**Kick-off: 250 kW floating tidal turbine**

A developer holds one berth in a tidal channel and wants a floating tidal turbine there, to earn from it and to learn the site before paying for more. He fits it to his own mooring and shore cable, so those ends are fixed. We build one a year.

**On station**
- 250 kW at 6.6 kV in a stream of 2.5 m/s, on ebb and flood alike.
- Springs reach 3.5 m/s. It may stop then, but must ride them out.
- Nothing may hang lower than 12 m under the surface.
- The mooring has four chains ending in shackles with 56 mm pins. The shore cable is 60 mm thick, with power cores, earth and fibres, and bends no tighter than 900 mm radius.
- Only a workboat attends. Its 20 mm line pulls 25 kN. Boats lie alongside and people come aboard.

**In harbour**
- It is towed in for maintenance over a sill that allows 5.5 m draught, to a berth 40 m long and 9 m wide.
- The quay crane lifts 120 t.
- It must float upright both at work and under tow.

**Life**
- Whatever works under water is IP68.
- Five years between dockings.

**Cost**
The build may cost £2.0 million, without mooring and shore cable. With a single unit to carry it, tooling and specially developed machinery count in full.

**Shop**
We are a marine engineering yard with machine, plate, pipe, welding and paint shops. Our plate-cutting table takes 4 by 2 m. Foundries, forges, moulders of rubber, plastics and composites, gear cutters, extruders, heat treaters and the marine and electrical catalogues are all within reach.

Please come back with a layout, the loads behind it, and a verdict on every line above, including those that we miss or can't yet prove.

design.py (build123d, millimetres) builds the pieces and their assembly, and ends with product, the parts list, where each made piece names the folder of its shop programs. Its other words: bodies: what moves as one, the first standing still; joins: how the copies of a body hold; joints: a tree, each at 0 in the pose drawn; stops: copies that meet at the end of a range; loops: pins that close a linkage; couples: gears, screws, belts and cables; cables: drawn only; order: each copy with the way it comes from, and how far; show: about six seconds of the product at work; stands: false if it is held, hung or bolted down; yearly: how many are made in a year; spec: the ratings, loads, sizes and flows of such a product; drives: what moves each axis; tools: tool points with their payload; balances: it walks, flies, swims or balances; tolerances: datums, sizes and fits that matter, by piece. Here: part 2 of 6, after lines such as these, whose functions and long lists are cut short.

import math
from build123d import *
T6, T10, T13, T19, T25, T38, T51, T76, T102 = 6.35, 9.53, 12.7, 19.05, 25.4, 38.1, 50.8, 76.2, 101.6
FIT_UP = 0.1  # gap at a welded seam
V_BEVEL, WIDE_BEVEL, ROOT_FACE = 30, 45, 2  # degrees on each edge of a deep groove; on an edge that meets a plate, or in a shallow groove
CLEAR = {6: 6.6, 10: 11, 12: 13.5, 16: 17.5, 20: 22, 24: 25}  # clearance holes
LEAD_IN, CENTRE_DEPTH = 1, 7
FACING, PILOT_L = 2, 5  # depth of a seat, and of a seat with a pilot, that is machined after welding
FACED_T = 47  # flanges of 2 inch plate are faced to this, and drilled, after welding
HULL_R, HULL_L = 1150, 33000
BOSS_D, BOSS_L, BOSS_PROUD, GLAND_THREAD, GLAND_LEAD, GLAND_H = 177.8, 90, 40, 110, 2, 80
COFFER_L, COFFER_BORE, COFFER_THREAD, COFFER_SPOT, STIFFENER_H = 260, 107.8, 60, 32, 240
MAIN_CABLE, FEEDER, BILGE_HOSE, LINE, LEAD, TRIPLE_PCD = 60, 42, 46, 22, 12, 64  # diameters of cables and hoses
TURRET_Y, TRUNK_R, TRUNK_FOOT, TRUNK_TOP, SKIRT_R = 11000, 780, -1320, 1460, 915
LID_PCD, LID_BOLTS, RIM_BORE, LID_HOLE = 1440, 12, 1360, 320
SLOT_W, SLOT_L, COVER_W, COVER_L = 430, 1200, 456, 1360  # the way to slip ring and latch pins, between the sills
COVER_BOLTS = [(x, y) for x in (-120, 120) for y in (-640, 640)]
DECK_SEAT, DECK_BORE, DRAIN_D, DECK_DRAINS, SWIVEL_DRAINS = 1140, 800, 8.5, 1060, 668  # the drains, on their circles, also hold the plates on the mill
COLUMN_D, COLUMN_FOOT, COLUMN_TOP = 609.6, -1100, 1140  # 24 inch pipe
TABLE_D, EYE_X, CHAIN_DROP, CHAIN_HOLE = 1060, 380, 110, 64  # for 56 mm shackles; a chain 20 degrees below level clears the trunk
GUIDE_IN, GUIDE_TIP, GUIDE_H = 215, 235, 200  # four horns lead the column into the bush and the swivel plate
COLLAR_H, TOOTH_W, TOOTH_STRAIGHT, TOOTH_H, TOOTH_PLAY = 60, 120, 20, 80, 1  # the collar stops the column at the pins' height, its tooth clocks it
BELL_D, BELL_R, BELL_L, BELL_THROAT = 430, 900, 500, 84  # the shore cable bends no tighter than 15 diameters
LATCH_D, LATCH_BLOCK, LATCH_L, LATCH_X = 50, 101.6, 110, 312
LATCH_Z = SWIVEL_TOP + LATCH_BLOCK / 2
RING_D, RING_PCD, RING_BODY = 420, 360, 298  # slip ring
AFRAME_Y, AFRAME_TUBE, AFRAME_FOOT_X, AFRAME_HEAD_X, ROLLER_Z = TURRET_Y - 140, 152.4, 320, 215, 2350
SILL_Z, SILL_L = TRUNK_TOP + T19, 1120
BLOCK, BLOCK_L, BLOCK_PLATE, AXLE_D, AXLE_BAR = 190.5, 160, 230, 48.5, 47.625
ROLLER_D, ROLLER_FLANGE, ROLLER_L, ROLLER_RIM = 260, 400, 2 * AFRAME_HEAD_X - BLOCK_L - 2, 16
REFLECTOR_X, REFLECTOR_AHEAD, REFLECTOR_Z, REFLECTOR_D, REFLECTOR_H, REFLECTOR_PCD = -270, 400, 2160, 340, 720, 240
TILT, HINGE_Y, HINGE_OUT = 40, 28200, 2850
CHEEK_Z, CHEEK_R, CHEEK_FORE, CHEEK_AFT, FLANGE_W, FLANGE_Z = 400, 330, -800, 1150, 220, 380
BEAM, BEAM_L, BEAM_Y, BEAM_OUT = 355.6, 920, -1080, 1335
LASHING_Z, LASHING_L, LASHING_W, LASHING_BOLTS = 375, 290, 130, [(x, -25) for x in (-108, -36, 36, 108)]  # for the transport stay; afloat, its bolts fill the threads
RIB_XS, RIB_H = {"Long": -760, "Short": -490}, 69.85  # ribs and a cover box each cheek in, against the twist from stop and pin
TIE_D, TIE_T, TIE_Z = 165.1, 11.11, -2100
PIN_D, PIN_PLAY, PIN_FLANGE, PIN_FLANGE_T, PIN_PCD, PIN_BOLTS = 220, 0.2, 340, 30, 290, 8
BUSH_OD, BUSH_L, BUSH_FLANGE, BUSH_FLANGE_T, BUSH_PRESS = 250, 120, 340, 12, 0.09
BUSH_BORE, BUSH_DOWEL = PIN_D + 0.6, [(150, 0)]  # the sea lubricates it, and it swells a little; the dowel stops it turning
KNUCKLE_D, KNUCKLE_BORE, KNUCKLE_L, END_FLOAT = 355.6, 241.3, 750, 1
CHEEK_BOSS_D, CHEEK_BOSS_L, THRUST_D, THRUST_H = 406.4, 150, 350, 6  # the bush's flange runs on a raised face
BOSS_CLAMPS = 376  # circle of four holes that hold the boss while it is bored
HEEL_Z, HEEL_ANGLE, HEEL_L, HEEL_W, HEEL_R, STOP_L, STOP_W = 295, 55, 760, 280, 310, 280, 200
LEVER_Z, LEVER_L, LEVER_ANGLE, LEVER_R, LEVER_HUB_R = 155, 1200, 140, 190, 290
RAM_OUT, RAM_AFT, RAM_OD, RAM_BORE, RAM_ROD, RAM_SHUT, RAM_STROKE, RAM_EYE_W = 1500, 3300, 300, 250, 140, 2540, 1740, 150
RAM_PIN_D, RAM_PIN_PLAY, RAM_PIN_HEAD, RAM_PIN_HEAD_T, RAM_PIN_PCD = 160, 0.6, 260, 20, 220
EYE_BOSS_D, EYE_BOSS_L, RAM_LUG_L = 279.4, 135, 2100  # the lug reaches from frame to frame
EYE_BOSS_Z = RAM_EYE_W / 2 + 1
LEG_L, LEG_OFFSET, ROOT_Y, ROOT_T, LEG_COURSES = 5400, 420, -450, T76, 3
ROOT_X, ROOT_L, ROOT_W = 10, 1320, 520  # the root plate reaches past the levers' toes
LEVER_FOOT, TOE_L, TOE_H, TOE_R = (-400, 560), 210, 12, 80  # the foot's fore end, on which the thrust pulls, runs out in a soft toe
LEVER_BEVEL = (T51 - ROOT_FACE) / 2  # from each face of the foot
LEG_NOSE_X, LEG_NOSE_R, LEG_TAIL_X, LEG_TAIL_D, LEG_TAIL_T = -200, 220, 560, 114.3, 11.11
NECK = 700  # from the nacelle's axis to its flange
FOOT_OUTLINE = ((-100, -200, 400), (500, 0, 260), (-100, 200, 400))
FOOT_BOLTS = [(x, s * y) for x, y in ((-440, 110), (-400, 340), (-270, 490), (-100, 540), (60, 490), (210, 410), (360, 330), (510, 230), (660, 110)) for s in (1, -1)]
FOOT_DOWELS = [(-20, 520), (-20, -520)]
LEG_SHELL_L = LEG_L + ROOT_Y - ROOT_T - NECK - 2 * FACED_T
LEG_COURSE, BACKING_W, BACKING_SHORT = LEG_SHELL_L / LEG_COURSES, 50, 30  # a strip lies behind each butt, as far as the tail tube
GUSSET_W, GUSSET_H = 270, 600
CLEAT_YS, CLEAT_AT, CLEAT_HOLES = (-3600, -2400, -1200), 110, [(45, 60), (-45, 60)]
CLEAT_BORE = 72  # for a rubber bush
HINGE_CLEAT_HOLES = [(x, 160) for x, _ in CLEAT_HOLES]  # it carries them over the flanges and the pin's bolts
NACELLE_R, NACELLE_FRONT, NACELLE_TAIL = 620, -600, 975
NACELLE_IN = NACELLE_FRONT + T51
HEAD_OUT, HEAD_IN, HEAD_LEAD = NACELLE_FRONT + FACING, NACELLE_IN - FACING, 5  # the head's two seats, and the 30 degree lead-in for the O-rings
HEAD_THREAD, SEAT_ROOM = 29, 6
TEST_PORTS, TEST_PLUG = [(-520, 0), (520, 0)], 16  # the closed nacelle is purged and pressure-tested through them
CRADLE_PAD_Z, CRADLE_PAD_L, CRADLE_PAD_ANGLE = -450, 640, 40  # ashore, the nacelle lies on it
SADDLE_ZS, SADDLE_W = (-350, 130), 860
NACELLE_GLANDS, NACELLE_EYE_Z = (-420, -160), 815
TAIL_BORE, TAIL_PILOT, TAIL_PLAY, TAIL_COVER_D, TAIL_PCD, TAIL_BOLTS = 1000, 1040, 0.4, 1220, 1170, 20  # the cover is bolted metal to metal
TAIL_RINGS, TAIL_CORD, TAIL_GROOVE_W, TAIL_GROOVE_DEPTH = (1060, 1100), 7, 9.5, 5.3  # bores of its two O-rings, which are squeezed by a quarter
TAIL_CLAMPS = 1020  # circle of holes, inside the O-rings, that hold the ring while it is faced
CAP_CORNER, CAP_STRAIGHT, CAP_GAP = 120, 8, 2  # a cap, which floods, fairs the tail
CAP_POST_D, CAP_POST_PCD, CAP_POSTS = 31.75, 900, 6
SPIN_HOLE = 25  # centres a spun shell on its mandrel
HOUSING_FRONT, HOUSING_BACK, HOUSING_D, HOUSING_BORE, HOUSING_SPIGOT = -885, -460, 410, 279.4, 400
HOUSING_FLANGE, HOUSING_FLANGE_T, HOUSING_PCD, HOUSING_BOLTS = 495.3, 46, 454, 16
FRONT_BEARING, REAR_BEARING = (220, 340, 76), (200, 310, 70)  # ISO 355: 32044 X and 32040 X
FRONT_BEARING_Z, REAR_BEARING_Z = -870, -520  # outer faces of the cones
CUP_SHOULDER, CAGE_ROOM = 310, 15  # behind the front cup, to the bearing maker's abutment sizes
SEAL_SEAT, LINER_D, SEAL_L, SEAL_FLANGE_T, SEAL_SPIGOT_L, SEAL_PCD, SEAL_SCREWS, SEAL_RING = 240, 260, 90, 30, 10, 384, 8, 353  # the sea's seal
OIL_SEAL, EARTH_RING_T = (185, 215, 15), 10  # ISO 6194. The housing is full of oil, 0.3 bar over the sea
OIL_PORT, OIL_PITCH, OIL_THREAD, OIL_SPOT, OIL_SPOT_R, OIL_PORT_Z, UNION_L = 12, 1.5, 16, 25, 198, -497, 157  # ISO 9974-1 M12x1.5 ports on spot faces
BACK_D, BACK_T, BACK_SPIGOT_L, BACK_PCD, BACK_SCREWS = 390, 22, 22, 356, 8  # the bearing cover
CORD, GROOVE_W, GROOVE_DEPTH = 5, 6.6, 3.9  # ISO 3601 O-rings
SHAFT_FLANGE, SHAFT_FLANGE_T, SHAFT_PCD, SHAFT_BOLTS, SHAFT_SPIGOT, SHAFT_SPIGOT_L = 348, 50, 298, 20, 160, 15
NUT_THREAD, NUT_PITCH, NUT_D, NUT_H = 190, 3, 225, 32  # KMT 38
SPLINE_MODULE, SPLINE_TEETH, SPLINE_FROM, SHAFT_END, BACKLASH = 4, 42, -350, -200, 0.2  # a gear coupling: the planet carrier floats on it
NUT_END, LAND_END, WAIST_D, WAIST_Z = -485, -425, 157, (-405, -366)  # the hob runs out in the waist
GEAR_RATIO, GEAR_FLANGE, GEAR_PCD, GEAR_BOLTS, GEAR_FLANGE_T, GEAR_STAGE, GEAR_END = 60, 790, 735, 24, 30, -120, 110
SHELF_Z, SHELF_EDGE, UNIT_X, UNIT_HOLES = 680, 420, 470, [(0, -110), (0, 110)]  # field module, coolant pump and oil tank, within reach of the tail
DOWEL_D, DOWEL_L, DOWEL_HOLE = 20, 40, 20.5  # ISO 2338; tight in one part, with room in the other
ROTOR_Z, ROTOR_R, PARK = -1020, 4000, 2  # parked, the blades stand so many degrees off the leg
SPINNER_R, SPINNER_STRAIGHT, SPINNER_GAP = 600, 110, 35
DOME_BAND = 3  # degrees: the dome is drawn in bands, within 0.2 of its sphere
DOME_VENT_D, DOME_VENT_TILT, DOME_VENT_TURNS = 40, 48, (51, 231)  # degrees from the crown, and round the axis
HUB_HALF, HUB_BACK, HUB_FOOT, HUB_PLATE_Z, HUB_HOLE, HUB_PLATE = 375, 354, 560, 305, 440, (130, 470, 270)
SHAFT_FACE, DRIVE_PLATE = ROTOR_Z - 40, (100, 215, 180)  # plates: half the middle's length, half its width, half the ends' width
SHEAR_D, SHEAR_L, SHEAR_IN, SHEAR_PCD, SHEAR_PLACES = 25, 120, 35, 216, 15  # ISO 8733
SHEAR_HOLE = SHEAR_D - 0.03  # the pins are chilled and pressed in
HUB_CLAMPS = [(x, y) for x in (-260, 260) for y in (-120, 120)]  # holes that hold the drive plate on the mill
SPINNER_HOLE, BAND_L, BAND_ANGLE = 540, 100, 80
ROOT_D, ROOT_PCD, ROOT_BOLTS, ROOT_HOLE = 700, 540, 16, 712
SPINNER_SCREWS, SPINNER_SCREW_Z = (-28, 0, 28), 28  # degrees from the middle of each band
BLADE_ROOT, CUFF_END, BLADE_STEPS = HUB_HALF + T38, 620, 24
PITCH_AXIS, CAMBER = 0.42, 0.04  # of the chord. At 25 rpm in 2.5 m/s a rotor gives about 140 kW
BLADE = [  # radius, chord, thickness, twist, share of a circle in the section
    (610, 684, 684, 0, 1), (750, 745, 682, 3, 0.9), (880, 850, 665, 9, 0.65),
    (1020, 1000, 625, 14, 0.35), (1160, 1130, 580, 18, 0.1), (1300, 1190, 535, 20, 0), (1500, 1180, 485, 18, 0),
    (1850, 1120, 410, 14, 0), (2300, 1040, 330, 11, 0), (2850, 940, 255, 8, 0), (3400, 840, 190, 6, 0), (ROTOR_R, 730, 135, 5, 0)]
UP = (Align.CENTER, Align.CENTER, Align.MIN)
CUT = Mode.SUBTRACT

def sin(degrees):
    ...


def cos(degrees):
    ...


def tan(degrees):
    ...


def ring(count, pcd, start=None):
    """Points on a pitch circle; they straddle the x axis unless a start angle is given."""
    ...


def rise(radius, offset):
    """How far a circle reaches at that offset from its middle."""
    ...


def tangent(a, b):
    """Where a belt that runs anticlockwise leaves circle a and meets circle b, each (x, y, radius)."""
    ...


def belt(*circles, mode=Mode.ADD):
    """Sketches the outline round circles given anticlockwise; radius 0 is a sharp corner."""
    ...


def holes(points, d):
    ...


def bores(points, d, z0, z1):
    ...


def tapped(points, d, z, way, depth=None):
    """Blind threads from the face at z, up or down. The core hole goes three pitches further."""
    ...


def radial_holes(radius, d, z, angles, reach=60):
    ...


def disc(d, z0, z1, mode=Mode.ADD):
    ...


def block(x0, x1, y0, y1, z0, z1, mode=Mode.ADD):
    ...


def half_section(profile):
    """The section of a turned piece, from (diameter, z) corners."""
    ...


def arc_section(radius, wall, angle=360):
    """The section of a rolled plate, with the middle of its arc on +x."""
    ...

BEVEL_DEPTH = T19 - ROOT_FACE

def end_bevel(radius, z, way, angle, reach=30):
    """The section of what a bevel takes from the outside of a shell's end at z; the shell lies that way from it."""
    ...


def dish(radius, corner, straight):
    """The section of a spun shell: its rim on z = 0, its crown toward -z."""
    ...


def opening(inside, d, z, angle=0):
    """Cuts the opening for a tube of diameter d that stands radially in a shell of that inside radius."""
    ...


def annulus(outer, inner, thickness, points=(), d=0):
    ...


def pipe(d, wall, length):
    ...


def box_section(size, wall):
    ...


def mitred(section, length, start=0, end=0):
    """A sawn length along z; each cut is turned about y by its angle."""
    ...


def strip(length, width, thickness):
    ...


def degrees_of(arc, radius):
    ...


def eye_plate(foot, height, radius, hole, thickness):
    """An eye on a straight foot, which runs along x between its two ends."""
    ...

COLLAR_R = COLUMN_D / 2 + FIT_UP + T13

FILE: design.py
TOOTH = [(-TOOTH_W / 2, COLLAR_H), (TOOTH_W / 2, COLLAR_H), (TOOTH_W / 2, COLLAR_H + TOOTH_STRAIGHT), (5, COLLAR_H + TOOTH_H),
         (-5, COLLAR_H + TOOTH_H), (-TOOTH_W / 2, COLLAR_H + TOOTH_STRAIGHT)]  # along the arc, and up


def make_stop_collar():
    """Rolled round the column, with its pointed tooth on +x."""
    with BuildPart() as part:
        for x in (0.8 * COLLAR_R, 1.1 * COLLAR_R):
            with BuildSketch(Plane.YZ.offset(x)):
                Polygon(*[(x * tan(degrees_of(arc, COLLAR_R - T13 / 2)), z) for arc, z in TOOTH], align=None)
        loft(ruled=True)
        extrude(arc_section(COLLAR_R, T13), COLLAR_H + TOOTH_H, mode=Mode.INTERSECT)
        extrude(arc_section(COLLAR_R, T13), COLLAR_H)
    return part.part


def make_guide_horn():
    """Drawn about the column's axis, on its cap."""
    with BuildPart() as part:
        with BuildSketch():
            Polygon((GUIDE_IN, 0), (rise(COLUMN_D / 2, T19 / 2), 0), (GUIDE_TIP, GUIDE_H), (GUIDE_IN, GUIDE_H), align=None)
        extrude(amount=T19)
    return part.part


def make_turret_column():
    with BuildPart() as part:
        extrude(arc_section(COLUMN_D / 2, T25), COLUMN_TOP - COLUMN_FOOT)
        for turn in (45, 135):
            with Locations(Pos(0, 0, LATCH_Z - COLUMN_FOOT) * Rot(90, turn, 0)):
                Cylinder(LATCH_D / 2, 2 * COLUMN_D, mode=CUT)
    return part.part


def make_column_cap():
    return annulus(COLUMN_D, BOSS_D + 2 * FIT_UP, T19, ring(4, RING_PCD), 12)


def make_chain_table():
    return annulus(TABLE_D, BELL_D + 2 * FIT_UP, T76)


def make_chain_eye():
    return eye_plate((-150, 140), CHAIN_DROP, 85, CHAIN_HOLE, T51)


KEEPER_X = LATCH_L - 35


def make_latch_block():
    """Along x from the column, about the pin's axis."""
    with BuildPart() as part:
        block(0, LATCH_L, -LATCH_BLOCK / 2, LATCH_BLOCK / 2, -LATCH_BLOCK / 2, LATCH_BLOCK / 2)
        with Locations(Rot(0, 90, 0)):
            Cylinder(LATCH_D / 2, 2 * LATCH_L, mode=CUT)
        bores([(KEEPER_X, 0)], CLEAR[12], 0, LATCH_BLOCK / 2)
        bores([(KEEPER_X, 0)], 12, -LATCH_BLOCK / 2, 0)
    return part.part


def centre_hole(z, way):
    return [(0, z + way * CENTRE_DEPTH), (2 * CENTRE_DEPTH * tan(30), z)]


def headed_pin(d, length, head_d, head_t, point=(6, 8)):
    """The profile of a pin whose shank runs from the head's face at z = 0 toward -z. point: how much thinner it ends, over what length."""
    return [*centre_hole(-length, 1), (d - point[0], -length), (d, point[1] - length), (d, 0), (head_d, 0), (head_d, head_t - 2), (head_d - 4, head_t), (0, head_t)]


def cross_pinned(profile, keeper):
    with BuildPart() as part:
        revolve(half_section(profile))
        with Locations(Pos(0, 0, -keeper) * Rot(0, 90, 0)):
            Cylinder(CLEAR[12] / 2, 2 * LATCH_D, mode=CUT)
    return part.part


LATCH_PIN = (LATCH_D - 0.6, LATCH_L + 60, 70, 15, (14, 25))  # diameter, length, its head's, and the taper that draws the holes into line
AXLE_L = 2 * AFRAME_HEAD_X + BLOCK_L


def make_latch_pin():
    return cross_pinned(headed_pin(*LATCH_PIN), LATCH_L - KEEPER_X)


def make_turret_lid():
    with BuildPart() as part:
        with BuildSketch():
            Circle(TRUNK_R - 10)
            RectangleRounded(SLOT_W, SLOT_L, 60, mode=CUT)
            holes(ring(LID_BOLTS, LID_PCD, 0), CLEAR[20])
            holes(COVER_BOLTS, 12)
        extrude(amount=T19)
    return part.part


def make_turret_cover():
    """It closes the lid's slot. The slip ring's stator passes it with room all round."""
    with BuildPart() as part:
        with BuildSketch():
            RectangleRounded(COVER_W, COVER_L, 80)
            Circle(LID_HOLE / 2, mode=CUT)
            holes(ring(2, RING_PCD, 0) + COVER_BOLTS, CLEAR[12])
        extrude(amount=T13)
    return part.part


# ---------------------------------------------------------------- A-frame

POST_Z = SILL_Z + AFRAME_TUBE
POST_H = ROLLER_Z - BLOCK / 2 - POST_Z
POST_LEAN = math.degrees(math.atan((AFRAME_FOOT_X - AFRAME_HEAD_X) / POST_H))


def make_sill():
    return mitred(box_section(AFRAME_TUBE, T10), SILL_L)


def make_frame_post():
    return mitred(box_section(AFRAME_TUBE, T10), POST_H / cos(POST_LEAN), POST_LEAN, POST_LEAN)


AXLE_KEEPER = 50


def make_axle_block():
    """Along x, about the axle."""
    with BuildPart() as part:
        block(-BLOCK_L / 2, BLOCK_L / 2, -BLOCK / 2, BLOCK / 2, -BLOCK / 2, BLOCK / 2)
        with Locations(Rot(0, 90, 0)):
            Cylinder(AXLE_D / 2, BLOCK_L, mode=CUT)
        keeper = [(BLOCK_L / 2 - AXLE_KEEPER, 0)]
        bores(keeper, CLEAR[12], 0, BLOCK / 2)
        bores(keeper, 12, -BLOCK / 2, 0)
    return part.part


def make_block_plate():
    """Drawn about the axle."""
    with BuildPart() as part:
        with BuildSketch():
            with Locations((0, (BLOCK_PLATE - BLOCK) / 2)):
                RectangleRounded(BLOCK_PLATE, BLOCK_PLATE, 20)
            Circle(AXLE_D, mode=CUT)
        extrude(amount=T13)
    return part.part


def make_roller_axle():
    c = 2 * LEAD_IN
    return cross_pinned([(0, -AXLE_L), (AXLE_BAR - c, -AXLE_L), (AXLE_BAR, LEAD_IN - AXLE_L), (AXLE_BAR, -LEAD_IN), (AXLE_BAR - c, 0), (0, 0)], AXLE_KEEPER)


def make_roller():
    with BuildPart() as part:
        disc(ROLLER_FLANGE, 0, ROLLER_L)
        disc(ROLLER_FLANGE, ROLLER_RIM, ROLLER_L - ROLLER_RIM, CUT)
        disc(ROLLER_D, 0, ROLLER_L)
        disc(AXLE_D, 0, ROLLER_L, CUT)
    return part.part


SHELF_REACH = REFLECTOR_AHEAD - AFRAME_TUBE / 2


def make_reflector_shelf():
    with BuildPart() as part:
        with BuildSketch():
            belt((0, 0, 150), (100, SHELF_REACH, 0), (-30, SHELF_REACH, 0))
            holes(ring(4, REFLECTOR_PCD), CLEAR[10])
        extrude(amount=T13)
    return part.part


def make_shelf_knee():
    with BuildPart() as part:
        with BuildSketch():
            Polygon((0, 0), (0, -160), (SHELF_REACH, -260), (SHELF_REACH, 0), align=None)
        extrude(amount=T13)
    return part.part


def make_shelf_web():
    with BuildPart() as part:
        with BuildSketch():
            Polygon((-140, 0), (-70, -170), (90, -170), (140, 0), align=None)
        extrude(amount=T13)
    return part.part


# ---------------------------------------------------------------- hinge frames

def hull_at(z):
    """x of the hull's skin in a side's frame."""
    return rise(HULL_R + FIT_UP, z) - HINGE_OUT


CHEEK_CORNERS = ((hull_at(CHEEK_Z), CHEEK_FORE, 0), (0, 0, CHEEK_R), (hull_at(CHEEK_Z), CHEEK_AFT, 0))


def flange_line(aft):
    """From the hull to the hinge, along the cheek's edge: its flange starts clear of the hull."""
    a, b = tangent(*CHEEK_CORNERS[1:])[::-1] if aft else tangent(*CHEEK_CORNERS[:2])
    way = (Vector(b) - Vector(a)).normalized()
    return Vector(a) + way * 12, Vector(b) + way * 280


def make_cheek():
    with BuildPart() as part:
        with BuildSketch():
            belt(*CHEEK_CORNERS)
            belt((-1400, -320, 120), (-1020, -180, 120), (-1020, 250, 120), (-1400, 480, 120), mode=CUT)
            Circle(CHEEK_BOSS_D / 2 + FIT_UP, mode=CUT)
        extrude(amount=T38)
    return part.part


def cheek_edge(aft, x):
    """Where the cheek's edge passes x, and its slope in degrees."""
    a, b = flange_line(aft)
    slope = (b.Y - a.Y) / (b.X - a.X)
    return a.Y + slope * (x - a.X), math.degrees(math.atan(slope))


def rib_ends(name):
    """Where a rib starts, its length, and its two mitres."""
    (fore, start), (aft, end) = (cheek_edge(k, RIB_XS[name] + T38 / 2) for k in (False, True))
    return fore, aft - fore, (start, end)


def cheek_rib(name):
    _, length, mitres = rib_ends(name)
    with BuildSketch() as section:
        Rectangle(T38, RIB_H)
    return mitred(section.sketch, length, *mitres)


def make_long_cheek_rib():
    return cheek_rib("Long")


def make_short_cheek_rib():
    return cheek_rib("Short")


def make_cheek_cover():
    """Welded to the flanges, the boss and the long rib at its edges, and to the short rib through the slots."""
    fore, length, _ = rib_ends("Short")
    with BuildPart() as part:
        with BuildSketch():
            belt(*CHEEK_CORNERS)
            with Locations((RIB_XS["Long"] + T13, 0)):
                Rectangle(HINGE_OUT, HINGE_OUT, align=(Align.MIN, Align.CENTER), mode=Mode.INTERSECT)
            Circle(CHEEK_BOSS_D / 2 + FIT_UP, mode=CUT)
            with Locations((RIB_XS["Short"] + T38 / 2, fore + length / 2)), GridLocations(0, length / 4, 1, 4):
                SlotOverall(150, 24, rotation=90, mode=CUT)
            holes([(sum(RIB_XS.values()) / 2, y) for y in (-400, 500)], 30)  # the cell between the ribs drains
        extrude(amount=T19)
    return part.part


def make_cheek_flange(aft):
    a, b = flange_line(aft)
    return strip((b - a).length, FLANGE_W, T19)


def make_fore_flange():
    return make_cheek_flange(False)


def make_aft_flange():
    return make_cheek_flange(True)


def make_cross_beam():
    return mitred(box_section(BEAM, T13), BEAM_L)


def make_lashing_pad():
    with BuildPart() as part:
        with BuildSketch():
            RectangleRounded(LASHING_L, LASHING_W, 10)
            holes(LASHING_BOLTS, 20)
        extrude(amount=T38)
    return part.part


def make_beam_end():
    a, b = flange_line(False)
    way = (b - a).normalized()
    face = a + Vector(way.Y, -way.X) * (T19 + FIT_UP)
    foot, top, front = hull_at(BEAM_L / 2), BEAM_OUT - HINGE_OUT + BEAM / 2 + 15, BEAM_Y - BEAM / 2 - 15
    with BuildPart() as part:
        with BuildSketch():
            Polygon((foot, front), (top, front), *[(x, face.Y + (x - face.X) * way.Y / way.X) for x in (top, foot)], align=None)
        extrude(amount=T19)
    return part.part


CHEEK_BACK = CHEEK_Z + T38 + RIB_H + T19
TIE_HALF = (-TIE_Z - CHEEK_BACK * sin(TILT)) * tan(TILT) - CHEEK_BACK * cos(TILT)


def make_tie_bar():
    return mitred(arc_section(TIE_D / 2, TIE_T), 2 * TIE_HALF, TILT, -TILT)


def sleeve(d, bore, length):
    """The profile of a boss, with a lead-in at each end of its bore."""
    c = 2 * LEAD_IN
    return [(bore + c, 0), (d, 0), (d, length), (bore + c, length), (bore, length - LEAD_IN), (bore, LEAD_IN)]


def make_cheek_boss():
    """The two of a hinge are bored in line, and faced, once the frame is welded to the hull."""
    with BuildPart() as part:
        revolve(half_section(sleeve(CHEEK_BOSS_D, PIN_D, CHEEK_BOSS_L)))
        extrude(arc_section(CHEEK_BOSS_D / 2, (CHEEK_BOSS_D - THRUST_D) / 2), THRUST_H, mode=CUT)
        tapped(ring(PIN_BOLTS, PIN_PCD), 20, CHEEK_BOSS_L, -1)
        bores(ring(4, BOSS_CLAMPS), DRAIN_D, 0, CHEEK_BOSS_L)
    return part.part


HINGE_PIN = (PIN_D - PIN_PLAY, CHEEK_BOSS_L + END_FLOAT + BUSH_FLANGE_T + BUSH_L + 5, PIN_FLANGE, PIN_FLANGE_T)


def make_hinge_pin():
    with BuildPart() as part:
        revolve(half_section(headed_pin(*HINGE_PIN)))
        bores(ring(PIN_BOLTS, PIN_PCD), CLEAR[20], 0, PIN_FLANGE_T)
    return part.part


def make_stop_pad():
    return strip(STOP_L, STOP_W, T102)


RAM_FOOT = RAM_OUT - HINGE_OUT - hull_at(LEVER_Z)


def make_ram_lug():
    return eye_plate((-RAM_LUG_L / 2, RAM_LUG_L / 2), RAM_FOOT, LEVER_R, EYE_BOSS_D + 2 * FIT_UP, T51)


def make_eye_boss():
    with BuildPart() as part:
        revolve(half_section(sleeve(EYE_BOSS_D, RAM_PIN_D, EYE_BOSS_L)))
        tapped(ring(4, RAM_PIN_PCD), 16, EYE_BOSS_L, -1)
    return part.part


RAM_PIN_L = 2 * (EYE_BOSS_Z + EYE_BOSS_L)
RAM_PIN = (RAM_PIN_D - RAM_PIN_PLAY, RAM_PIN_L, RAM_PIN_HEAD, RAM_PIN_HEAD_T)


def make_ram_pin():
    with BuildPart() as part:
        revolve(half_section(headed_pin(*RAM_PIN)))
        bores(ring(4, RAM_PIN_PCD), CLEAR[16], 0, RAM_PIN_HEAD_T)
    return part.part


# ---------------------------------------------------------------- legs

LEVER_EYE = (LEVER_L * cos(LEVER_ANGLE), LEVER_L * sin(LEVER_ANGLE))
KNUCKLE_SEAT = BUSH_L + 10
BUSH_DOWEL_IN = DOWEL_L - BUSH_FLANGE_T + 3
KNUCKLE_DOWEL_DEPTH = BUSH_DOWEL_IN + 2


def make_knuckle():
    """The bushes' seats are finished once levers and heels are welded on."""
    with BuildPart() as part:
        disc(KNUCKLE_D, 0, KNUCKLE_L)
        disc(KNUCKLE_BORE, 0, KNUCKLE_L, CUT)
        for z, way in ((0, 1), (KNUCKLE_L, -1)):
            seat = [(0, 0), (BUSH_OD + 2 * LEAD_IN, 0), (BUSH_OD, LEAD_IN), (BUSH_OD, KNUCKLE_SEAT), (0, KNUCKLE_SEAT)]
            revolve(half_section([(d, z + way * depth) for d, depth in seat]), mode=CUT)
            bores(BUSH_DOWEL, DOWEL_D, z, z + way * KNUCKLE_DOWEL_DEPTH)
    return part.part


def make_hinge_bush():
    """Its flange stands on z = 0."""
    od, c = BUSH_OD + BUSH_PRESS, 2 * LEAD_IN
    with BuildPart() as part:
        revolve(half_section([(BUSH_BORE, -BUSH_L), (od - c, -BUSH_L), (od, -BUSH_L + 3), (od, 0), (BUSH_FLANGE, 0), (BUSH_FLANGE, BUSH_FLANGE_T),
                              (BUSH_BORE + c, BUSH_FLANGE_T), (BUSH_BORE, BUSH_FLANGE_T - LEAD_IN)]))
        bores(BUSH_DOWEL, DOWEL_D, 0, BUSH_FLANGE_T)
    return part.part


def make_lever():
    """Its foot is bevelled, and welded right through to the leg's root."""
    fore, aft = (LEG_OFFSET + x for x in LEVER_FOOT)
    with BuildPart() as part:
        with BuildSketch() as outline:
            belt((fore, ROOT_Y, 0), (aft, ROOT_Y, 0), (0, 0, LEVER_HUB_R), (*LEVER_EYE, LEVER_R))
            with Locations((fore, ROOT_Y)):
                Rectangle(TOE_L, TOE_H, align=(Align.MAX, Align.MIN))
            fillet(outline.vertices().sort_by_distance((fore - TOE_H, ROOT_Y + TOE_H, 0))[0], TOE_R)
            Circle(KNUCKLE_D / 2 + FIT_UP, mode=CUT)
            holes([LEVER_EYE], EYE_BOSS_D + 2 * FIT_UP)
        extrude(amount=T51)
        with BuildSketch(Plane.YZ):
            for z, way in ((0, 1), (T51, -1)):
                Polygon(*[(ROOT_Y, z), (ROOT_Y + LEVER_BEVEL * tan(WIDE_BEVEL), z), (ROOT_Y, z + way * LEVER_BEVEL)][::way], align=None)
        extrude(amount=LEVER_L, both=True, mode=CUT)
    return part.part


def make_heel():
    with BuildPart() as part:
        with BuildSketch():
            belt((0, 0, HEEL_R), (HEEL_L, -HEEL_W / 2, 0), (HEEL_L, HEEL_W / 2, 0), (HEEL_L - STOP_L - 40, HEEL_W / 2, 0))
            Circle(KNUCKLE_D / 2 + FIT_UP, mode=CUT)
        extrude(amount=T76)
    return part.part


def make_leg_root():
    with BuildPart() as part:
        with BuildSketch():
            with Locations((ROOT_X, 0)):
                RectangleRounded(ROOT_L, ROOT_W, 60)
        extrude(amount=ROOT_T)
    return part.part


LEG_NOSE, LEG_TAIL = (LEG_NOSE_X, 0, LEG_NOSE_R), (LEG_TAIL_X, 0, LEG_TAIL_D / 2 + FIT_UP + T19)


def leg_section(under, wall, short=0):
    """A plate that lies so far under the leg's skin: rolled round the nose, with flat flanks that lap the tail tube, or end short of it."""
    flanks = [[Vector(p) for p in tangent((*LEG_NOSE[:2], LEG_NOSE[2] - t), (*LEG_TAIL[:2], LEG_TAIL[2] - t))] for t in (under, under + wall)]
    outer, inner = ([a, b - (b - a).normalized() * short] for a, b in flanks)
    with BuildSketch() as section:
        with BuildLine():
            for s in (1, -1):
                Polyline(*[(p.X, s * p.Y) for p in outer + inner[::-1]])
            for p, t in ((outer[0], under), (inner[0], under + wall)):
                ThreePointArc((p.X, p.Y), (LEG_NOSE_X - LEG_NOSE_R + t, 0), (p.X, -p.Y))
        make_face()
    return section.sketch


def make_leg_shell():
    """One course of the streamlined leg. The leg is shut, so both ends are bevelled for welding from outside alone."""
    with BuildPart() as part:
        extrude(leg_section(0, T19), LEG_COURSE, dir=(0, 0, 1))
        skin = [face for face in part.faces() if face.distance_to((LEG_NOSE_X, 0, 0)) > LEG_NOSE_R - 1 and face.area > 2 * T19 * LEG_COURSE]
        chamfer([edge for face in skin for edge in face.edges().filter_by(Plane.XY)], BEVEL_DEPTH)
    return part.part


LEG_BACKING = (T19 + FIT_UP, T6, BACKING_SHORT)


def make_leg_backing():
    with BuildPart() as part:
        extrude(leg_section(*LEG_BACKING), BACKING_W, dir=(0, 0, 1))
    return part.part


def make_leg_tail():
    return pipe(LEG_TAIL_D, LEG_TAIL_T, LEG_SHELL_L)


def foot_plate(thickness):
    with BuildPart() as part:
        with BuildSketch():
            belt(*FOOT_OUTLINE)
        extrude(amount=thickness)
    return part.part


def make_leg_flange():
    """Its top is faced, and its holes are drilled, once the leg is welded."""
    with BuildPart() as part:
        add(foot_plate(FACED_T))
        bores(FOOT_BOLTS, CLEAR[24], 0, FACED_T)
        bores(FOOT_DOWELS, DOWEL_HOLE, 0, FACED_T)
    return part.part


def make_leg_gusset():
    with BuildPart() as part:
        with BuildSketch():
            Polygon((0, 0), (GUSSET_W, 0), (GUSSET_W, 30), (30, GUSSET_H), (0, GUSSET_H), align=None)
        extrude(amount=T19)
    return part.part


def cleat_plate(points):
    with BuildPart() as part:
        with BuildSketch():
            belt((-110, 0, 0), (110, 0, 0), *[(x, y, 55) for x, y in points])
            holes(points, CLEAT_BORE)
        extrude(amount=T19)
    return part.part


def make_cable_cleat():
    return cleat_plate(CLEAT_HOLES)


def make_hinge_cleat():
    return cleat_plate(HINGE_CLEAT_HOLES)


# ---------------------------------------------------------------- nacelles

def make_nacelle_flange():
    """Its top is faced, and its holes are tapped and reamed, once the nacelle is welded."""
    with BuildPart() as part:
        add(foot_plate(FACED_T))
        bores(FOOT_BOLTS, 24, 0, FACED_T)
        bores(FOOT_DOWELS, DOWEL_D, FACED_T - DOWEL_DEPTH, FACED_T)
    return part.part


NACELLE_SHELL_L = NACELLE_TAIL - FACED_T - NACELLE_IN


def make_nacelle_shell():
    """Bevelled where it meets the head and the tail ring. Its long seam is drawn as welded."""
    with BuildPart() as part:
        extrude(arc_section(NACELLE_R, T19), NACELLE_SHELL_L)
        for z, way in ((0, 1), (NACELLE_SHELL_L, -1)):
            revolve(end_bevel(NACELLE_R, z, way, WIDE_BEVEL), mode=CUT)
        for z in NACELLE_GLANDS:
            opening(NACELLE_R - T19, BOSS_D, z - NACELLE_IN, 90)
    return part.part


def make_cradle_pad():
    with BuildPart() as part:
        extrude(arc_section(NACELLE_R + FIT_UP + T38, T38, CRADLE_PAD_ANGLE), CRADLE_PAD_L)
    return part.part


def make_saddle():
    """Drawn about the nacelle's axis."""
    with BuildPart() as part:
        with BuildSketch():
            Rectangle(NECK, SADDLE_W, align=(Align.MIN, Align.CENTER))
            Circle(NACELLE_R + FIT_UP, mode=CUT)
        extrude(amount=T19)
    return part.part


NECK_FOOT = rise(NACELLE_R + FIT_UP, SADDLE_W / 2) - ROOT_FACE
NECK_L, NECK_H = SADDLE_ZS[1] - SADDLE_ZS[0] + T19, NECK - NECK_FOOT


def make_neck_plate():
    """Carries the thrust. A root face lies on the nacelle's shell, which falls away from the foot and so forms the weld's groove."""
    with BuildPart() as part:
        block(0, NECK_L, 0, NECK_H, 0, T19)
        chamfer(part.edges().filter_by(Axis.X).sort_by_distance((NECK_L / 2, 0, 0))[0], ROOT_FACE)
    return part.part


UNIT_SCREWS = [(UNIT_X + x, y) for x, y in UNIT_HOLES]


def make_unit_shelf():
    """Drawn about the nacelle's axis. The gearbox passes between the three."""
    with BuildPart() as part:
        with BuildSketch():
            Circle(NACELLE_R - T19 - FIT_UP)
            with Locations((SHELF_EDGE, 0)):
                Rectangle(NACELLE_R, 320, align=(Align.MIN, Align.CENTER), mode=Mode.INTERSECT)
            holes(UNIT_SCREWS, 6)
        extrude(amount=T13)
    return part.part


HEAD_SEATS = (HOUSING_FLANGE + SEAT_ROOM, GEAR_FLANGE + SEAT_ROOM)
HEAD_MOUTH = HOUSING_SPIGOT + 2 * HEAD_LEAD * tan(30)


def make_nacelle_head():
    """Its bore and the seats of bearing housing and gearbox are machined after welding. The bolts' holes are blind."""
    with BuildPart() as part:
        revolve(half_section([
            (2 * NACELLE_R, 0), (2 * NACELLE_R, T51), (HEAD_SEATS[1], T51), (HEAD_SEATS[1], T51 - FACING), (HOUSING_SPIGOT, T51 - FACING),
            (HOUSING_SPIGOT, FACING + HEAD_LEAD), (HEAD_MOUTH, FACING), (HEAD_SEATS[0], FACING), (HEAD_SEATS[0], 0)]))
        tapped(ring(HOUSING_BOLTS, HOUSING_PCD), 20, FACING, 1, HEAD_THREAD)
        tapped(ring(GEAR_BOLTS, GEAR_PCD), 20, T51 - FACING, -1, HEAD_THREAD)
        bores(TEST_PORTS, TEST_PLUG, 0, T51)
    return part.part


TAIL_RECESS, TAIL_COVER_T, TAIL_CLAMP_HOLES = PILOT_L + 1, T25 - PILOT_L, ring(12, TAIL_CLAMPS)
CAP_END = NACELLE_TAIL + CAP_GAP + CAP_STRAIGHT + CAP_CORNER
CAP_POST_L = CAP_END - T6 - NACELLE_TAIL - TAIL_COVER_T


def make_tail_ring():
    """Its top is faced, recessed for the cover's spigot and tapped once the nacelle is welded. The bolts' holes are blind."""
    with BuildPart() as part:
        disc(2 * NACELLE_R, 0, FACED_T)
        disc(TAIL_BORE, 0, FACED_T, CUT)
        disc(TAIL_PILOT, FACED_T - TAIL_RECESS, FACED_T, CUT)
        bores(TAIL_CLAMP_HOLES, DRAIN_D, 0, FACED_T)
        tapped(ring(TAIL_BOLTS, TAIL_PCD), 20, FACED_T, -1, HEAD_THREAD)
    return part.part


def make_tail_cover():
    """Its sea side lies at z = 0. The rim is faced round a spigot, and grooved for two O-rings inside the bolts."""
    with BuildPart() as part:
        disc(TAIL_COVER_D, 0, TAIL_COVER_T)
        disc(TAIL_PILOT - TAIL_PLAY, 0, T25)
        for bore in TAIL_RINGS:
            extrude(Pos(0, 0, TAIL_COVER_T) * arc_section(bore / 2 + TAIL_GROOVE_W, TAIL_GROOVE_W), -TAIL_GROOVE_DEPTH, mode=CUT)
        bores(ring(TAIL_BOLTS, TAIL_PCD), CLEAR[20], 0, T25)
    return part.part


def make_cap_post():
    with BuildPart() as part:
        disc(CAP_POST_D, 0, CAP_POST_L)
        tapped([(0, 0)], 12, CAP_POST_L, -1)
    return part.part


def make_tail_cap():
    with BuildPart() as part:
        revolve(dish(NACELLE_R, CAP_CORNER, CAP_STRAIGHT))
        bores(ring(CAP_POSTS, CAP_POST_PCD), CLEAR[12], -CAP_STRAIGHT - CAP_CORNER, 0)
    return part.part


FRONT_SEAT, REAR_SEAT = FRONT_BEARING_Z + FRONT_BEARING[2], REAR_BEARING_Z - REAR_BEARING[2]
HOUSING_GROOVES, BACK_GROOVE = (HEAD_OUT + 11, HEAD_OUT + 26), HOUSING_BACK - BACK_SPIGOT_L + 4
SPIGOT_PLAY = 0.1
CONE_FIT, CUP_FIT = 0.03, 0.045  # m6 on the shaft, N7 in the housing


def groove(d, z):
    revolve(half_section([(d - 2 * GROOVE_DEPTH, z), (d + 2, z), (d + 2, z + GROOVE_W), (d - 2 * GROOVE_DEPTH, z + GROOVE_W)]), mode=CUT)


def housing_outline():
    """Outside and inside, from the front and from the back. The rear mouth leads the cover's O-ring in at 20 degrees."""
    c, spigot, flange = 2 * LEAD_IN, HOUSING_SPIGOT - SPIGOT_PLAY, HEAD_OUT - HOUSING_FLANGE_T
    front, rear, cage = FRONT_BEARING[1] - CUP_FIT, REAR_BEARING[1] - CUP_FIT, FRONT_SEAT + CAGE_ROOM
    return ([(HOUSING_D, HOUSING_FRONT), (HOUSING_D, flange), (HOUSING_FLANGE, flange)],
            [(spigot - c, HOUSING_BACK), (spigot, HOUSING_BACK - LEAD_IN), (spigot, HEAD_OUT), (HOUSING_FLANGE, HEAD_OUT)],
            [(front + c, HOUSING_FRONT), (front, HOUSING_FRONT + LEAD_IN), (front, FRONT_SEAT), (CUP_SHOULDER, FRONT_SEAT), (CUP_SHOULDER, cage), (HOUSING_BORE, cage)],
            [(rear + 5, HOUSING_BACK), (rear, HOUSING_BACK - 7), (rear, REAR_SEAT), (HOUSING_BORE, REAR_SEAT)])


def make_bearing_housing():
    """Drawn in the nacelle's frame, like its cover and the shaft. Oil enters by the lower port, and air leaves by the upper one."""
    front, back, front_seat, rear_seat = housing_outline()
    with BuildPart() as part:
        revolve(half_section(front + back[::-1] + rear_seat + front_seat[::-1]))
        for z in HOUSING_GROOVES:
            groove(HOUSING_SPIGOT - SPIGOT_PLAY, z)
        bores(ring(HOUSING_BOLTS, HOUSING_PCD), CLEAR[20], HEAD_OUT - HOUSING_FLANGE_T, HEAD_OUT)
        tapped(ring(SEAL_SCREWS, SEAL_PCD), 12, HOUSING_FRONT, 1)
        tapped(ring(BACK_SCREWS, BACK_PCD), 12, HOUSING_BACK, -1)
        radial_holes(OIL_SPOT_R + FACING, OIL_SPOT, OIL_PORT_Z, (0, 180), 2 * FACING)
        radial_holes(OIL_SPOT_R, OIL_PORT, OIL_PORT_Z, (0, 180), 2 * OIL_THREAD)
        radial_holes(OIL_SPOT_R, OIL_PORT - OIL_PITCH, OIL_PORT_Z, (0, 180), 120)
    return part.part


BACK_FRONT, BACK_END = HOUSING_BACK - BACK_SPIGOT_L, HOUSING_BACK + BACK_T
OIL_SEAL_Z, EARTH_RING_Z = BACK_FRONT + 3, BACK_END - EARTH_RING_T


def cover_outline():
    """The outside from the front, and the bore from the front and from the back. The oil presses the seal against its shoulder."""
    c, spigot, (land, seat, width) = 2 * LEAD_IN, REAR_BEARING[1] - SPIGOT_PLAY, OIL_SEAL
    return ([(spigot - c, BACK_FRONT), (spigot, BACK_FRONT + LEAD_IN), (spigot, HOUSING_BACK), (BACK_D, HOUSING_BACK), (BACK_D, BACK_END)],
            [(seat + c, BACK_FRONT), (seat, OIL_SEAL_Z), (seat, OIL_SEAL_Z + width), (land + 10, OIL_SEAL_Z + width)],
            [(seat + c, BACK_END), (seat, BACK_END - LEAD_IN), (seat, EARTH_RING_Z), (land + 10, EARTH_RING_Z)])

def make_bearing_cover():
    outside, seal_seat, ring_seat = cover_outline()
    with BuildPart() as part:
        revolve(half_section(outside + ring_seat + seal_seat[::-1]))
        groove(REAR_BEARING[1] - SPIGOT_PLAY, BACK_GROOVE)
        bores(ring(BACK_SCREWS, BACK_PCD), CLEAR[12], HOUSING_BACK, BACK_END)
    return part.part


BLADE_DOWELS, DOWEL_DEPTH = ring(2, ROOT_PCD, 90), DOWEL_L / 2 + 2
HUB_DOWEL, SHEAR_PINS, SHEAR_DEPTH = ring(SHEAR_PLACES, SHEAR_PCD, 0)[:1], ring(SHEAR_PLACES, SHEAR_PCD, 0)[1:], SHEAR_IN + 2
RELIEF_D, RELIEF_Z = NUT_THREAD - 6, (REAR_BEARING_Z - 10, REAR_BEARING_Z - 2)
SPLINE_D, SHAFT_BACK = SPLINE_MODULE * (SPLINE_TEETH + 2), SHAFT_FACE + SHAFT_FLANGE_T
SHAFT_STEPS = [  # behind the flange: diameter, where it ends, and the lead-in there, across and along. The oil seal's is that of ISO 6194-1
    (SEAL_SEAT + CONE_FIT, FRONT_BEARING_Z, 2, 1), (FRONT_BEARING[0] + CONE_FIT, FRONT_SEAT + 4, 2, 1), (FRONT_BEARING[0] - 8, REAR_SEAT - 6, 2, 1),
    (REAR_BEARING[0] + CONE_FIT, RELIEF_Z[0], 2, 1), (NUT_THREAD, NUT_END, 2, 1), (OIL_SEAL[0], LAND_END, OIL_SEAL[0] - SPLINE_D, 10), (SPLINE_D, SHAFT_END, 4, 2)]
WAIST = [(SPLINE_D, SPLINE_FROM), (WAIST_D, WAIST_Z[1]), (WAIST_D, WAIST_Z[0]), (SPLINE_D, LAND_END)]


def shaft_outline():
    """From the hub's end and from the gearbox's, each as far as the flange's rim."""
    c, spigot, z = 2 * LEAD_IN, SHAFT_SPIGOT - SPIGOT_PLAY, SHAFT_BACK
    back = [(SHAFT_FLANGE, z)]
    for d, end, across_by, along_by in SHAFT_STEPS:
        back += [(d, z)] * ((d, z) != back[-1]) + [(d, end - along_by), (d - across_by, end)]
        z = end
    return [(spigot - c, SHAFT_FACE - SHAFT_SPIGOT_L), (spigot, SHAFT_FACE - SHAFT_SPIGOT_L + LEAD_IN), (spigot, SHAFT_FACE), (SHAFT_FLANGE, SHAFT_FACE)], back[::-1]


def spline(thinner, room=0):
    """The section of the 20 degree involute teeth, one of them on +x; room: beyond their tips and roots."""
    pitch_r = SPLINE_MODULE * SPLINE_TEETH / 2
    involute = lambda r: math.sqrt((r / pitch_r / cos(20)) ** 2 - 1) - math.acos(pitch_r * cos(20) / r)
    half = lambda r: math.degrees((math.pi * SPLINE_MODULE / 2 - thinner) / (2 * pitch_r) + involute(pitch_r) - involute(r))
    radii = (pitch_r - 1.25 * SPLINE_MODULE + room, pitch_r - SPLINE_MODULE / 2, SPLINE_D / 2 + room)
    flanks = [[(r * cos(360 * k / SPLINE_TEETH + way * half(r)), r * sin(360 * k / SPLINE_TEETH + way * half(r))) for r in radii[::-way]]
              for k in range(SPLINE_TEETH) for way in (-1, 1)]
    with BuildSketch() as section:
        with BuildLine():
            for flank, following in zip(flanks, flanks[1:] + flanks[:1]):
                ThreePointArc(*flank)
                Line(flank[-1], following[0])
        make_face()
    return section.sketch


def make_main_shaft():
    front, back = shaft_outline()
    with BuildPart() as part:
        revolve(half_section([(0, front[0][1]), *front, *back[::-1], *centre_hole(SHAFT_END, -1)[::-1]]))
        revolve(half_section([(d, RELIEF_Z[k]) for d, k in ((RELIEF_D, 0), (NUT_THREAD + 2, 0), (NUT_THREAD + 2, 1), (RELIEF_D, 1))]), mode=CUT)
        revolve(half_section([*WAIST, (SPLINE_D + 2, LAND_END), (SPLINE_D + 2, SPLINE_FROM)]), mode=CUT)
        with BuildSketch(Plane.XY.offset(WAIST_Z[1])):
            Circle(SPLINE_D / 2 + 2)
            add(spline(BACKLASH / 2), mode=CUT)
        extrude(amount=SHAFT_END - WAIST_Z[1], mode=CUT)
        bores(ring(SHAFT_BOLTS, SHAFT_PCD), 24, SHAFT_FACE, SHAFT_BACK)
        bores(HUB_DOWEL, DOWEL_D, SHAFT_FACE, SHAFT_FACE + DOWEL_DEPTH)
        bores(SHEAR_PINS, SHEAR_HOLE, SHAFT_FACE, SHAFT_FACE + SHEAR_DEPTH)
    return part.part


# ---------------------------------------------------------------- rotors; z counts from the rotor's plane

SPINNER_IN = SPINNER_R - T6
BARREL_L = NACELLE_FRONT - SPINNER_GAP - ROTOR_Z
DRIVE_SEAT, DRIVE_PILOT_L = SHAFT_FLANGE + SEAT_ROOM, SHAFT_SPIGOT_L + 5


def tapered(middle, wide, ends):
    """Sketches a plate of the hub, from one blade's flange to the other's."""
    half = [(HUB_HALF, -ends), (HUB_HALF, ends), (middle, wide), (-middle, wide)]
    Polygon(*half, *[(-x, -y) for x, y in half], align=None)


def make_drive_plate():
    """Seat and pilot are machined after welding. The shear pins' holes are reamed together with the shaft's; the screws take thrust and bending."""
    with BuildPart() as part:
        with BuildSketch():
            tapered(*DRIVE_PLATE)
            Circle(SHAFT_SPIGOT / 2 - 5, mode=CUT)
            holes(ring(SHAFT_BOLTS, SHAFT_PCD), CLEAR[24])
            holes(HUB_DOWEL, DOWEL_HOLE)
            holes(SHEAR_PINS, SHEAR_HOLE)
            holes(HUB_CLAMPS, DRAIN_D)
        extrude(amount=T102)
        seat = T102 - FACING
        revolve(half_section([(0, T102), (DRIVE_SEAT, T102), (DRIVE_SEAT, seat), (SHAFT_SPIGOT + 2 * LEAD_IN, seat), (SHAFT_SPIGOT, seat - LEAD_IN),
                              (SHAFT_SPIGOT, seat - DRIVE_PILOT_L), (0, seat - DRIVE_PILOT_L)]), mode=CUT)
    return part.part


def make_hub_plate():
    with BuildPart() as part:
        with BuildSketch():
            tapered(*HUB_PLATE)
            Circle(HUB_HOLE / 2, mode=CUT)
        extrude(amount=T38)
    return part.part


def make_hub_flange():
    """y points downstream, to the foot that carries the spinner."""
    with BuildPart() as part:
        with BuildSketch():
            Circle(HUB_BACK - 1)
            Rectangle(HUB_FOOT, 2 * HUB_BACK)
            holes(ring(ROOT_BOLTS, ROOT_PCD), CLEAR[24])
            holes(BLADE_DOWELS, DOWEL_HOLE)
        extrude(amount=T38)
    return part.part


def make_spinner_ring():
    return annulus(2 * (SPINNER_IN - FIT_UP), SPINNER_HOLE, T13)


def make_spinner_barrel():
    """The blades lie along y."""
    with BuildPart() as part:
        extrude(arc_section(SPINNER_R, T6), BARREL_L)
        for angle in (90, 270):
            opening(SPINNER_IN, ROOT_HOLE, 0, angle)
    return part.part


def make_spinner_band():
    with BuildPart() as part:
        extrude(arc_section(SPINNER_IN - FIT_UP, T13, BAND_ANGLE), BAND_L / 2, both=True)
        radial_holes(SPINNER_R, 12, -SPINNER_SCREW_Z, SPINNER_SCREWS)
    return part.part


DOME_VENTS = [Pos(0, 0, -SPINNER_STRAIGHT) * Rot(0, 0, turn) * Rot(0, 180 - DOME_VENT_TILT, 0) * Pos(0, 0, SPINNER_R) for turn in DOME_VENT_TURNS]


def dome_line(radius):
    """(diameter, z) from the rim to the crown."""
    return [(2 * radius, 0)] + [(max(2 * radius * cos(a), SPIN_HOLE), -SPINNER_STRAIGHT - radius * sin(a)) for a in range(0, 91, DOME_BAND)]


def make_spinner_dome():
    with BuildPart() as part:
        revolve(half_section(dome_line(SPINNER_R) + dome_line(SPINNER_IN)[::-1]))
        with Locations(Rot(90, 0, 0)):
            Cylinder(ROOT_HOLE / 2, 4 * SPINNER_R, mode=CUT)
        radial_holes(SPINNER_R, CLEAR[12], -SPINNER_SCREW_Z, [a + turn for a in SPINNER_SCREWS for turn in (0, 180)])
        with Locations(*DOME_VENTS):
            Cylinder(DOME_VENT_D / 2, 60, mode=CUT)
    return part.part


# ---------------------------------------------------------------- bought parts

HEX_HEAD = {10: (16, 6.4), 12: (18, 7.5), 16: (24, 10), 20: (30, 12.5), 24: (36, 15)}  # ISO 4017: across flats, height
CAP_HEAD = {6: (10, 5), 12: (18, 10), 16: (24, 14), 20: (30, 17), 24: (36, 19)}  # ISO 4762: diameter, key
SCREWS = {  # standard, thread, length; all A4-80, set with locking compound
    "Plant bolt": ("ISO4017", 16, 30), "Lashing bolt": ("ISO4017", 20, 30), "Fender screw": ("ISO4762", 16, 55), "Slim fender screw": ("ISO4762", 16, 45),
    "Slewing bolt": ("ISO4017", 20, 110), "Swivel bolt": ("ISO4017", 20, 80), "Pad bolt": ("ISO4017", 16, 55), "Latch screw": ("ISO4762", 12, 100),
    "Slip ring bolt": ("ISO4017", 12, 35), "Lid bolt": ("ISO4017", 20, 50), "Axle screw": ("ISO4762", 12, 140), "Reflector bolt": ("ISO4017", 10, 35),
    "Cover bolt": ("ISO4017", 12, 30), "Hinge pin bolt": ("ISO4017", 20, 60), "Ram pin bolt": ("ISO4017", 16, 45), "Leg bolt": ("ISO4017", 24, 90),
    "Housing screw": ("ISO4762", 20, 70), "Seal screw": ("ISO4762", 12, 50), "Gearbox bolt": ("ISO4017", 20, 55), "Generator bolt": ("ISO4017", 20, 50),
    "Brake screw": ("ISO4762", 12, 140), "Small screw": ("ISO4762", 6, 20), "Tail bolt": ("ISO4017", 20, 45), "Hub screw": ("ISO4762", 24, 140),
    "Blade bolt": ("ISO4017", 24, 70), "Spinner bolt": ("ISO4017", 12, 20), "Bearing cover screw": ("ISO4762", 12, 40), "Cap bolt": ("ISO4017", 12, 25)}
EAR_T = 10  # mounting ears of the small units


def make_screw(name):
    standard, d, length = SCREWS[name]
    with BuildPart() as part:
        disc(d, -length, 0)
        if standard == "ISO4017":
            with BuildSketch():
                RegularPolygon(HEX_HEAD[d][0] / 2, 6, major_radius=False)
            extrude(amount=HEX_HEAD[d][1])
        else:
            disc(CAP_HEAD[d][0], 0, d)
            with BuildSketch(Plane.XY.offset(d)):
                RegularPolygon(CAP_HEAD[d][1] / 2, 6, major_radius=False)
            extrude(amount=-d / 2, mode=CUT)
    return part.part


def turned(profile):
    with BuildPart() as part:
        revolve(half_section(profile))
    return part.part


def make_dowel():
    return turned([(0, 0), (DOWEL_D - 4, 0), (DOWEL_D, 2), (DOWEL_D, DOWEL_L - 2), (DOWEL_D - 4, DOWEL_L), (0, DOWEL_L)])


DRAW_THREAD, DRAW_DEPTH = 16, 24


def make_shear_pin():
    """It is drawn out by the thread in its end at z = 0."""
    with BuildPart() as part:
        disc(SHEAR_D, 0, SHEAR_L)
        chamfer(part.edges().filter_by(GeomType.CIRCLE), 2 * LEAD_IN)
        tapped([(0, 0)], DRAW_THREAD, 0, 1, DRAW_DEPTH)
    return part.part


def foil(radius, hand):
    """A blade's section. Its blunt trailing edge lies toward hand; z points downstream."""
    inner, outer = next(rows for rows in zip(BLADE, BLADE[1:]) if radius <= rows[1][0])
    _, chord, thickness, twist, round_ = (a + (b - a) * (radius - inner[0]) / (outer[0] - inner[0]) for a, b in zip(inner, outer))
    axis, points = PITCH_AXIS + (0.5 - PITCH_AXIS) * round_, []
    for a in range(-176, 177, 16):
        y = ((1 - cos(a)) / 2 - axis) * chord
        half = thickness / 2 * sin(a) * (round_ + (1 - round_) * (1 + 0.8 * cos(a)) / 1.22)
        points.append(Vector(radius, hand * y, half + (1 - round_) * CAMBER * chord * sin(a) ** 2 + y * tan(twist)))
    return Face(Wire([Edge.make_spline(points, parameters=list(range(len(points)))), Edge.make_line(points[-1], points[0])]))


def moulded_blade(hand):
    """It lies along x."""
    with BuildPart() as part:
        loft([foil(BLADE[0][0] + (ROTOR_R - BLADE[0][0]) * k / BLADE_STEPS, hand) for k in range(BLADE_STEPS + 1)])
        about_x(ROOT_D, BLADE_ROOT, CUFF_END, 0)
        with Locations(Plane.YZ.offset(BLADE_ROOT)):
            tapped(ring(ROOT_BOLTS, ROOT_PCD), 24, 0, 1)
            bores(BLADE_DOWELS, DOWEL_D, 0, DOWEL_DEPTH)
    return part.part


def make_right_blade():
    return moulded_blade(-1)


def make_left_blade():
    return moulded_blade(1)


GLAND_REACH, COUPLINGS, COUPLING_L = 50, ring(3, TRIPLE_PCD), 50


def screw_in_base():
    disc(GLAND_THREAD, -GLAND_REACH, 0)
    with BuildSketch(mode=Mode.PRIVATE) as flats:
        RegularPolygon(65, 6, major_radius=False)
    extrude(flats.sketch, 35)


def gland(points, d):
    with BuildPart() as part:
        screw_in_base()
        revolve(half_section([(0, 35), (125, 35), (105, GLAND_H), (0, GLAND_H)]))
        bores(points, d + 1, -GLAND_REACH, GLAND_H)
    return part.part


def make_gland():
    return gland([(0, 0)], MAIN_CABLE)


def make_triple_gland():
    return gland(COUPLINGS, LINE)


def make_penetrator():
    """Solid pins, sealed in its body, pass the current: a cable that is torn off leaves no hole. The cable is moulded into its bend stiffener."""
    with BuildPart() as part:
        screw_in_base()
        revolve(half_section([(0, 35), (120, 35), (120, GLAND_H), (MAIN_CABLE + 10, STIFFENER_H), (0, STIFFENER_H)]))
    return part.part


def make_hose_bulkhead():
    """Solid, with a coupling on each side for each hose, and a plug for the lead."""
    with BuildPart() as part:
        screw_in_base()
        with Locations(*[(x, y, -GLAND_REACH - COUPLING_L) for x, y in COUPLINGS]):
            Cylinder(16, GLAND_REACH + COUPLING_L + GLAND_H, align=UP)
    return part.part


OUTLET_TAIL = 110


def make_bilge_outlet():
    """The flap lies under the hood."""
    with BuildPart() as part:
        screw_in_base()
        disc(BILGE_HOSE, -OUTLET_TAIL, 0)
        disc(110, 35, GLAND_H)
        disc(38, -OUTLET_TAIL, GLAND_H - 10, CUT)
        block(-19, 19, 0, 60, 40, GLAND_H - 10, CUT)
    return part.part


CONNECTOR_D, CONNECTOR_H, CONNECTOR_DROP = 100, 120, 320


def make_shore_connector():
    """Screwed into the column's cap. The cable's armour hangs in its cone; the slip ring plugs onto its top."""
    with BuildPart() as part:
        screw_in_base()
        disc(CONNECTOR_D, 35, CONNECTOR_H)
        chamfer(part.edges().sort_by(Axis.Z)[-1], 4)
        revolve(half_section([(0, -GLAND_REACH), (104, -GLAND_REACH), (104, -200), (MAIN_CABLE + 10, -CONNECTOR_DROP), (0, -CONNECTOR_DROP)]))
    return part.part
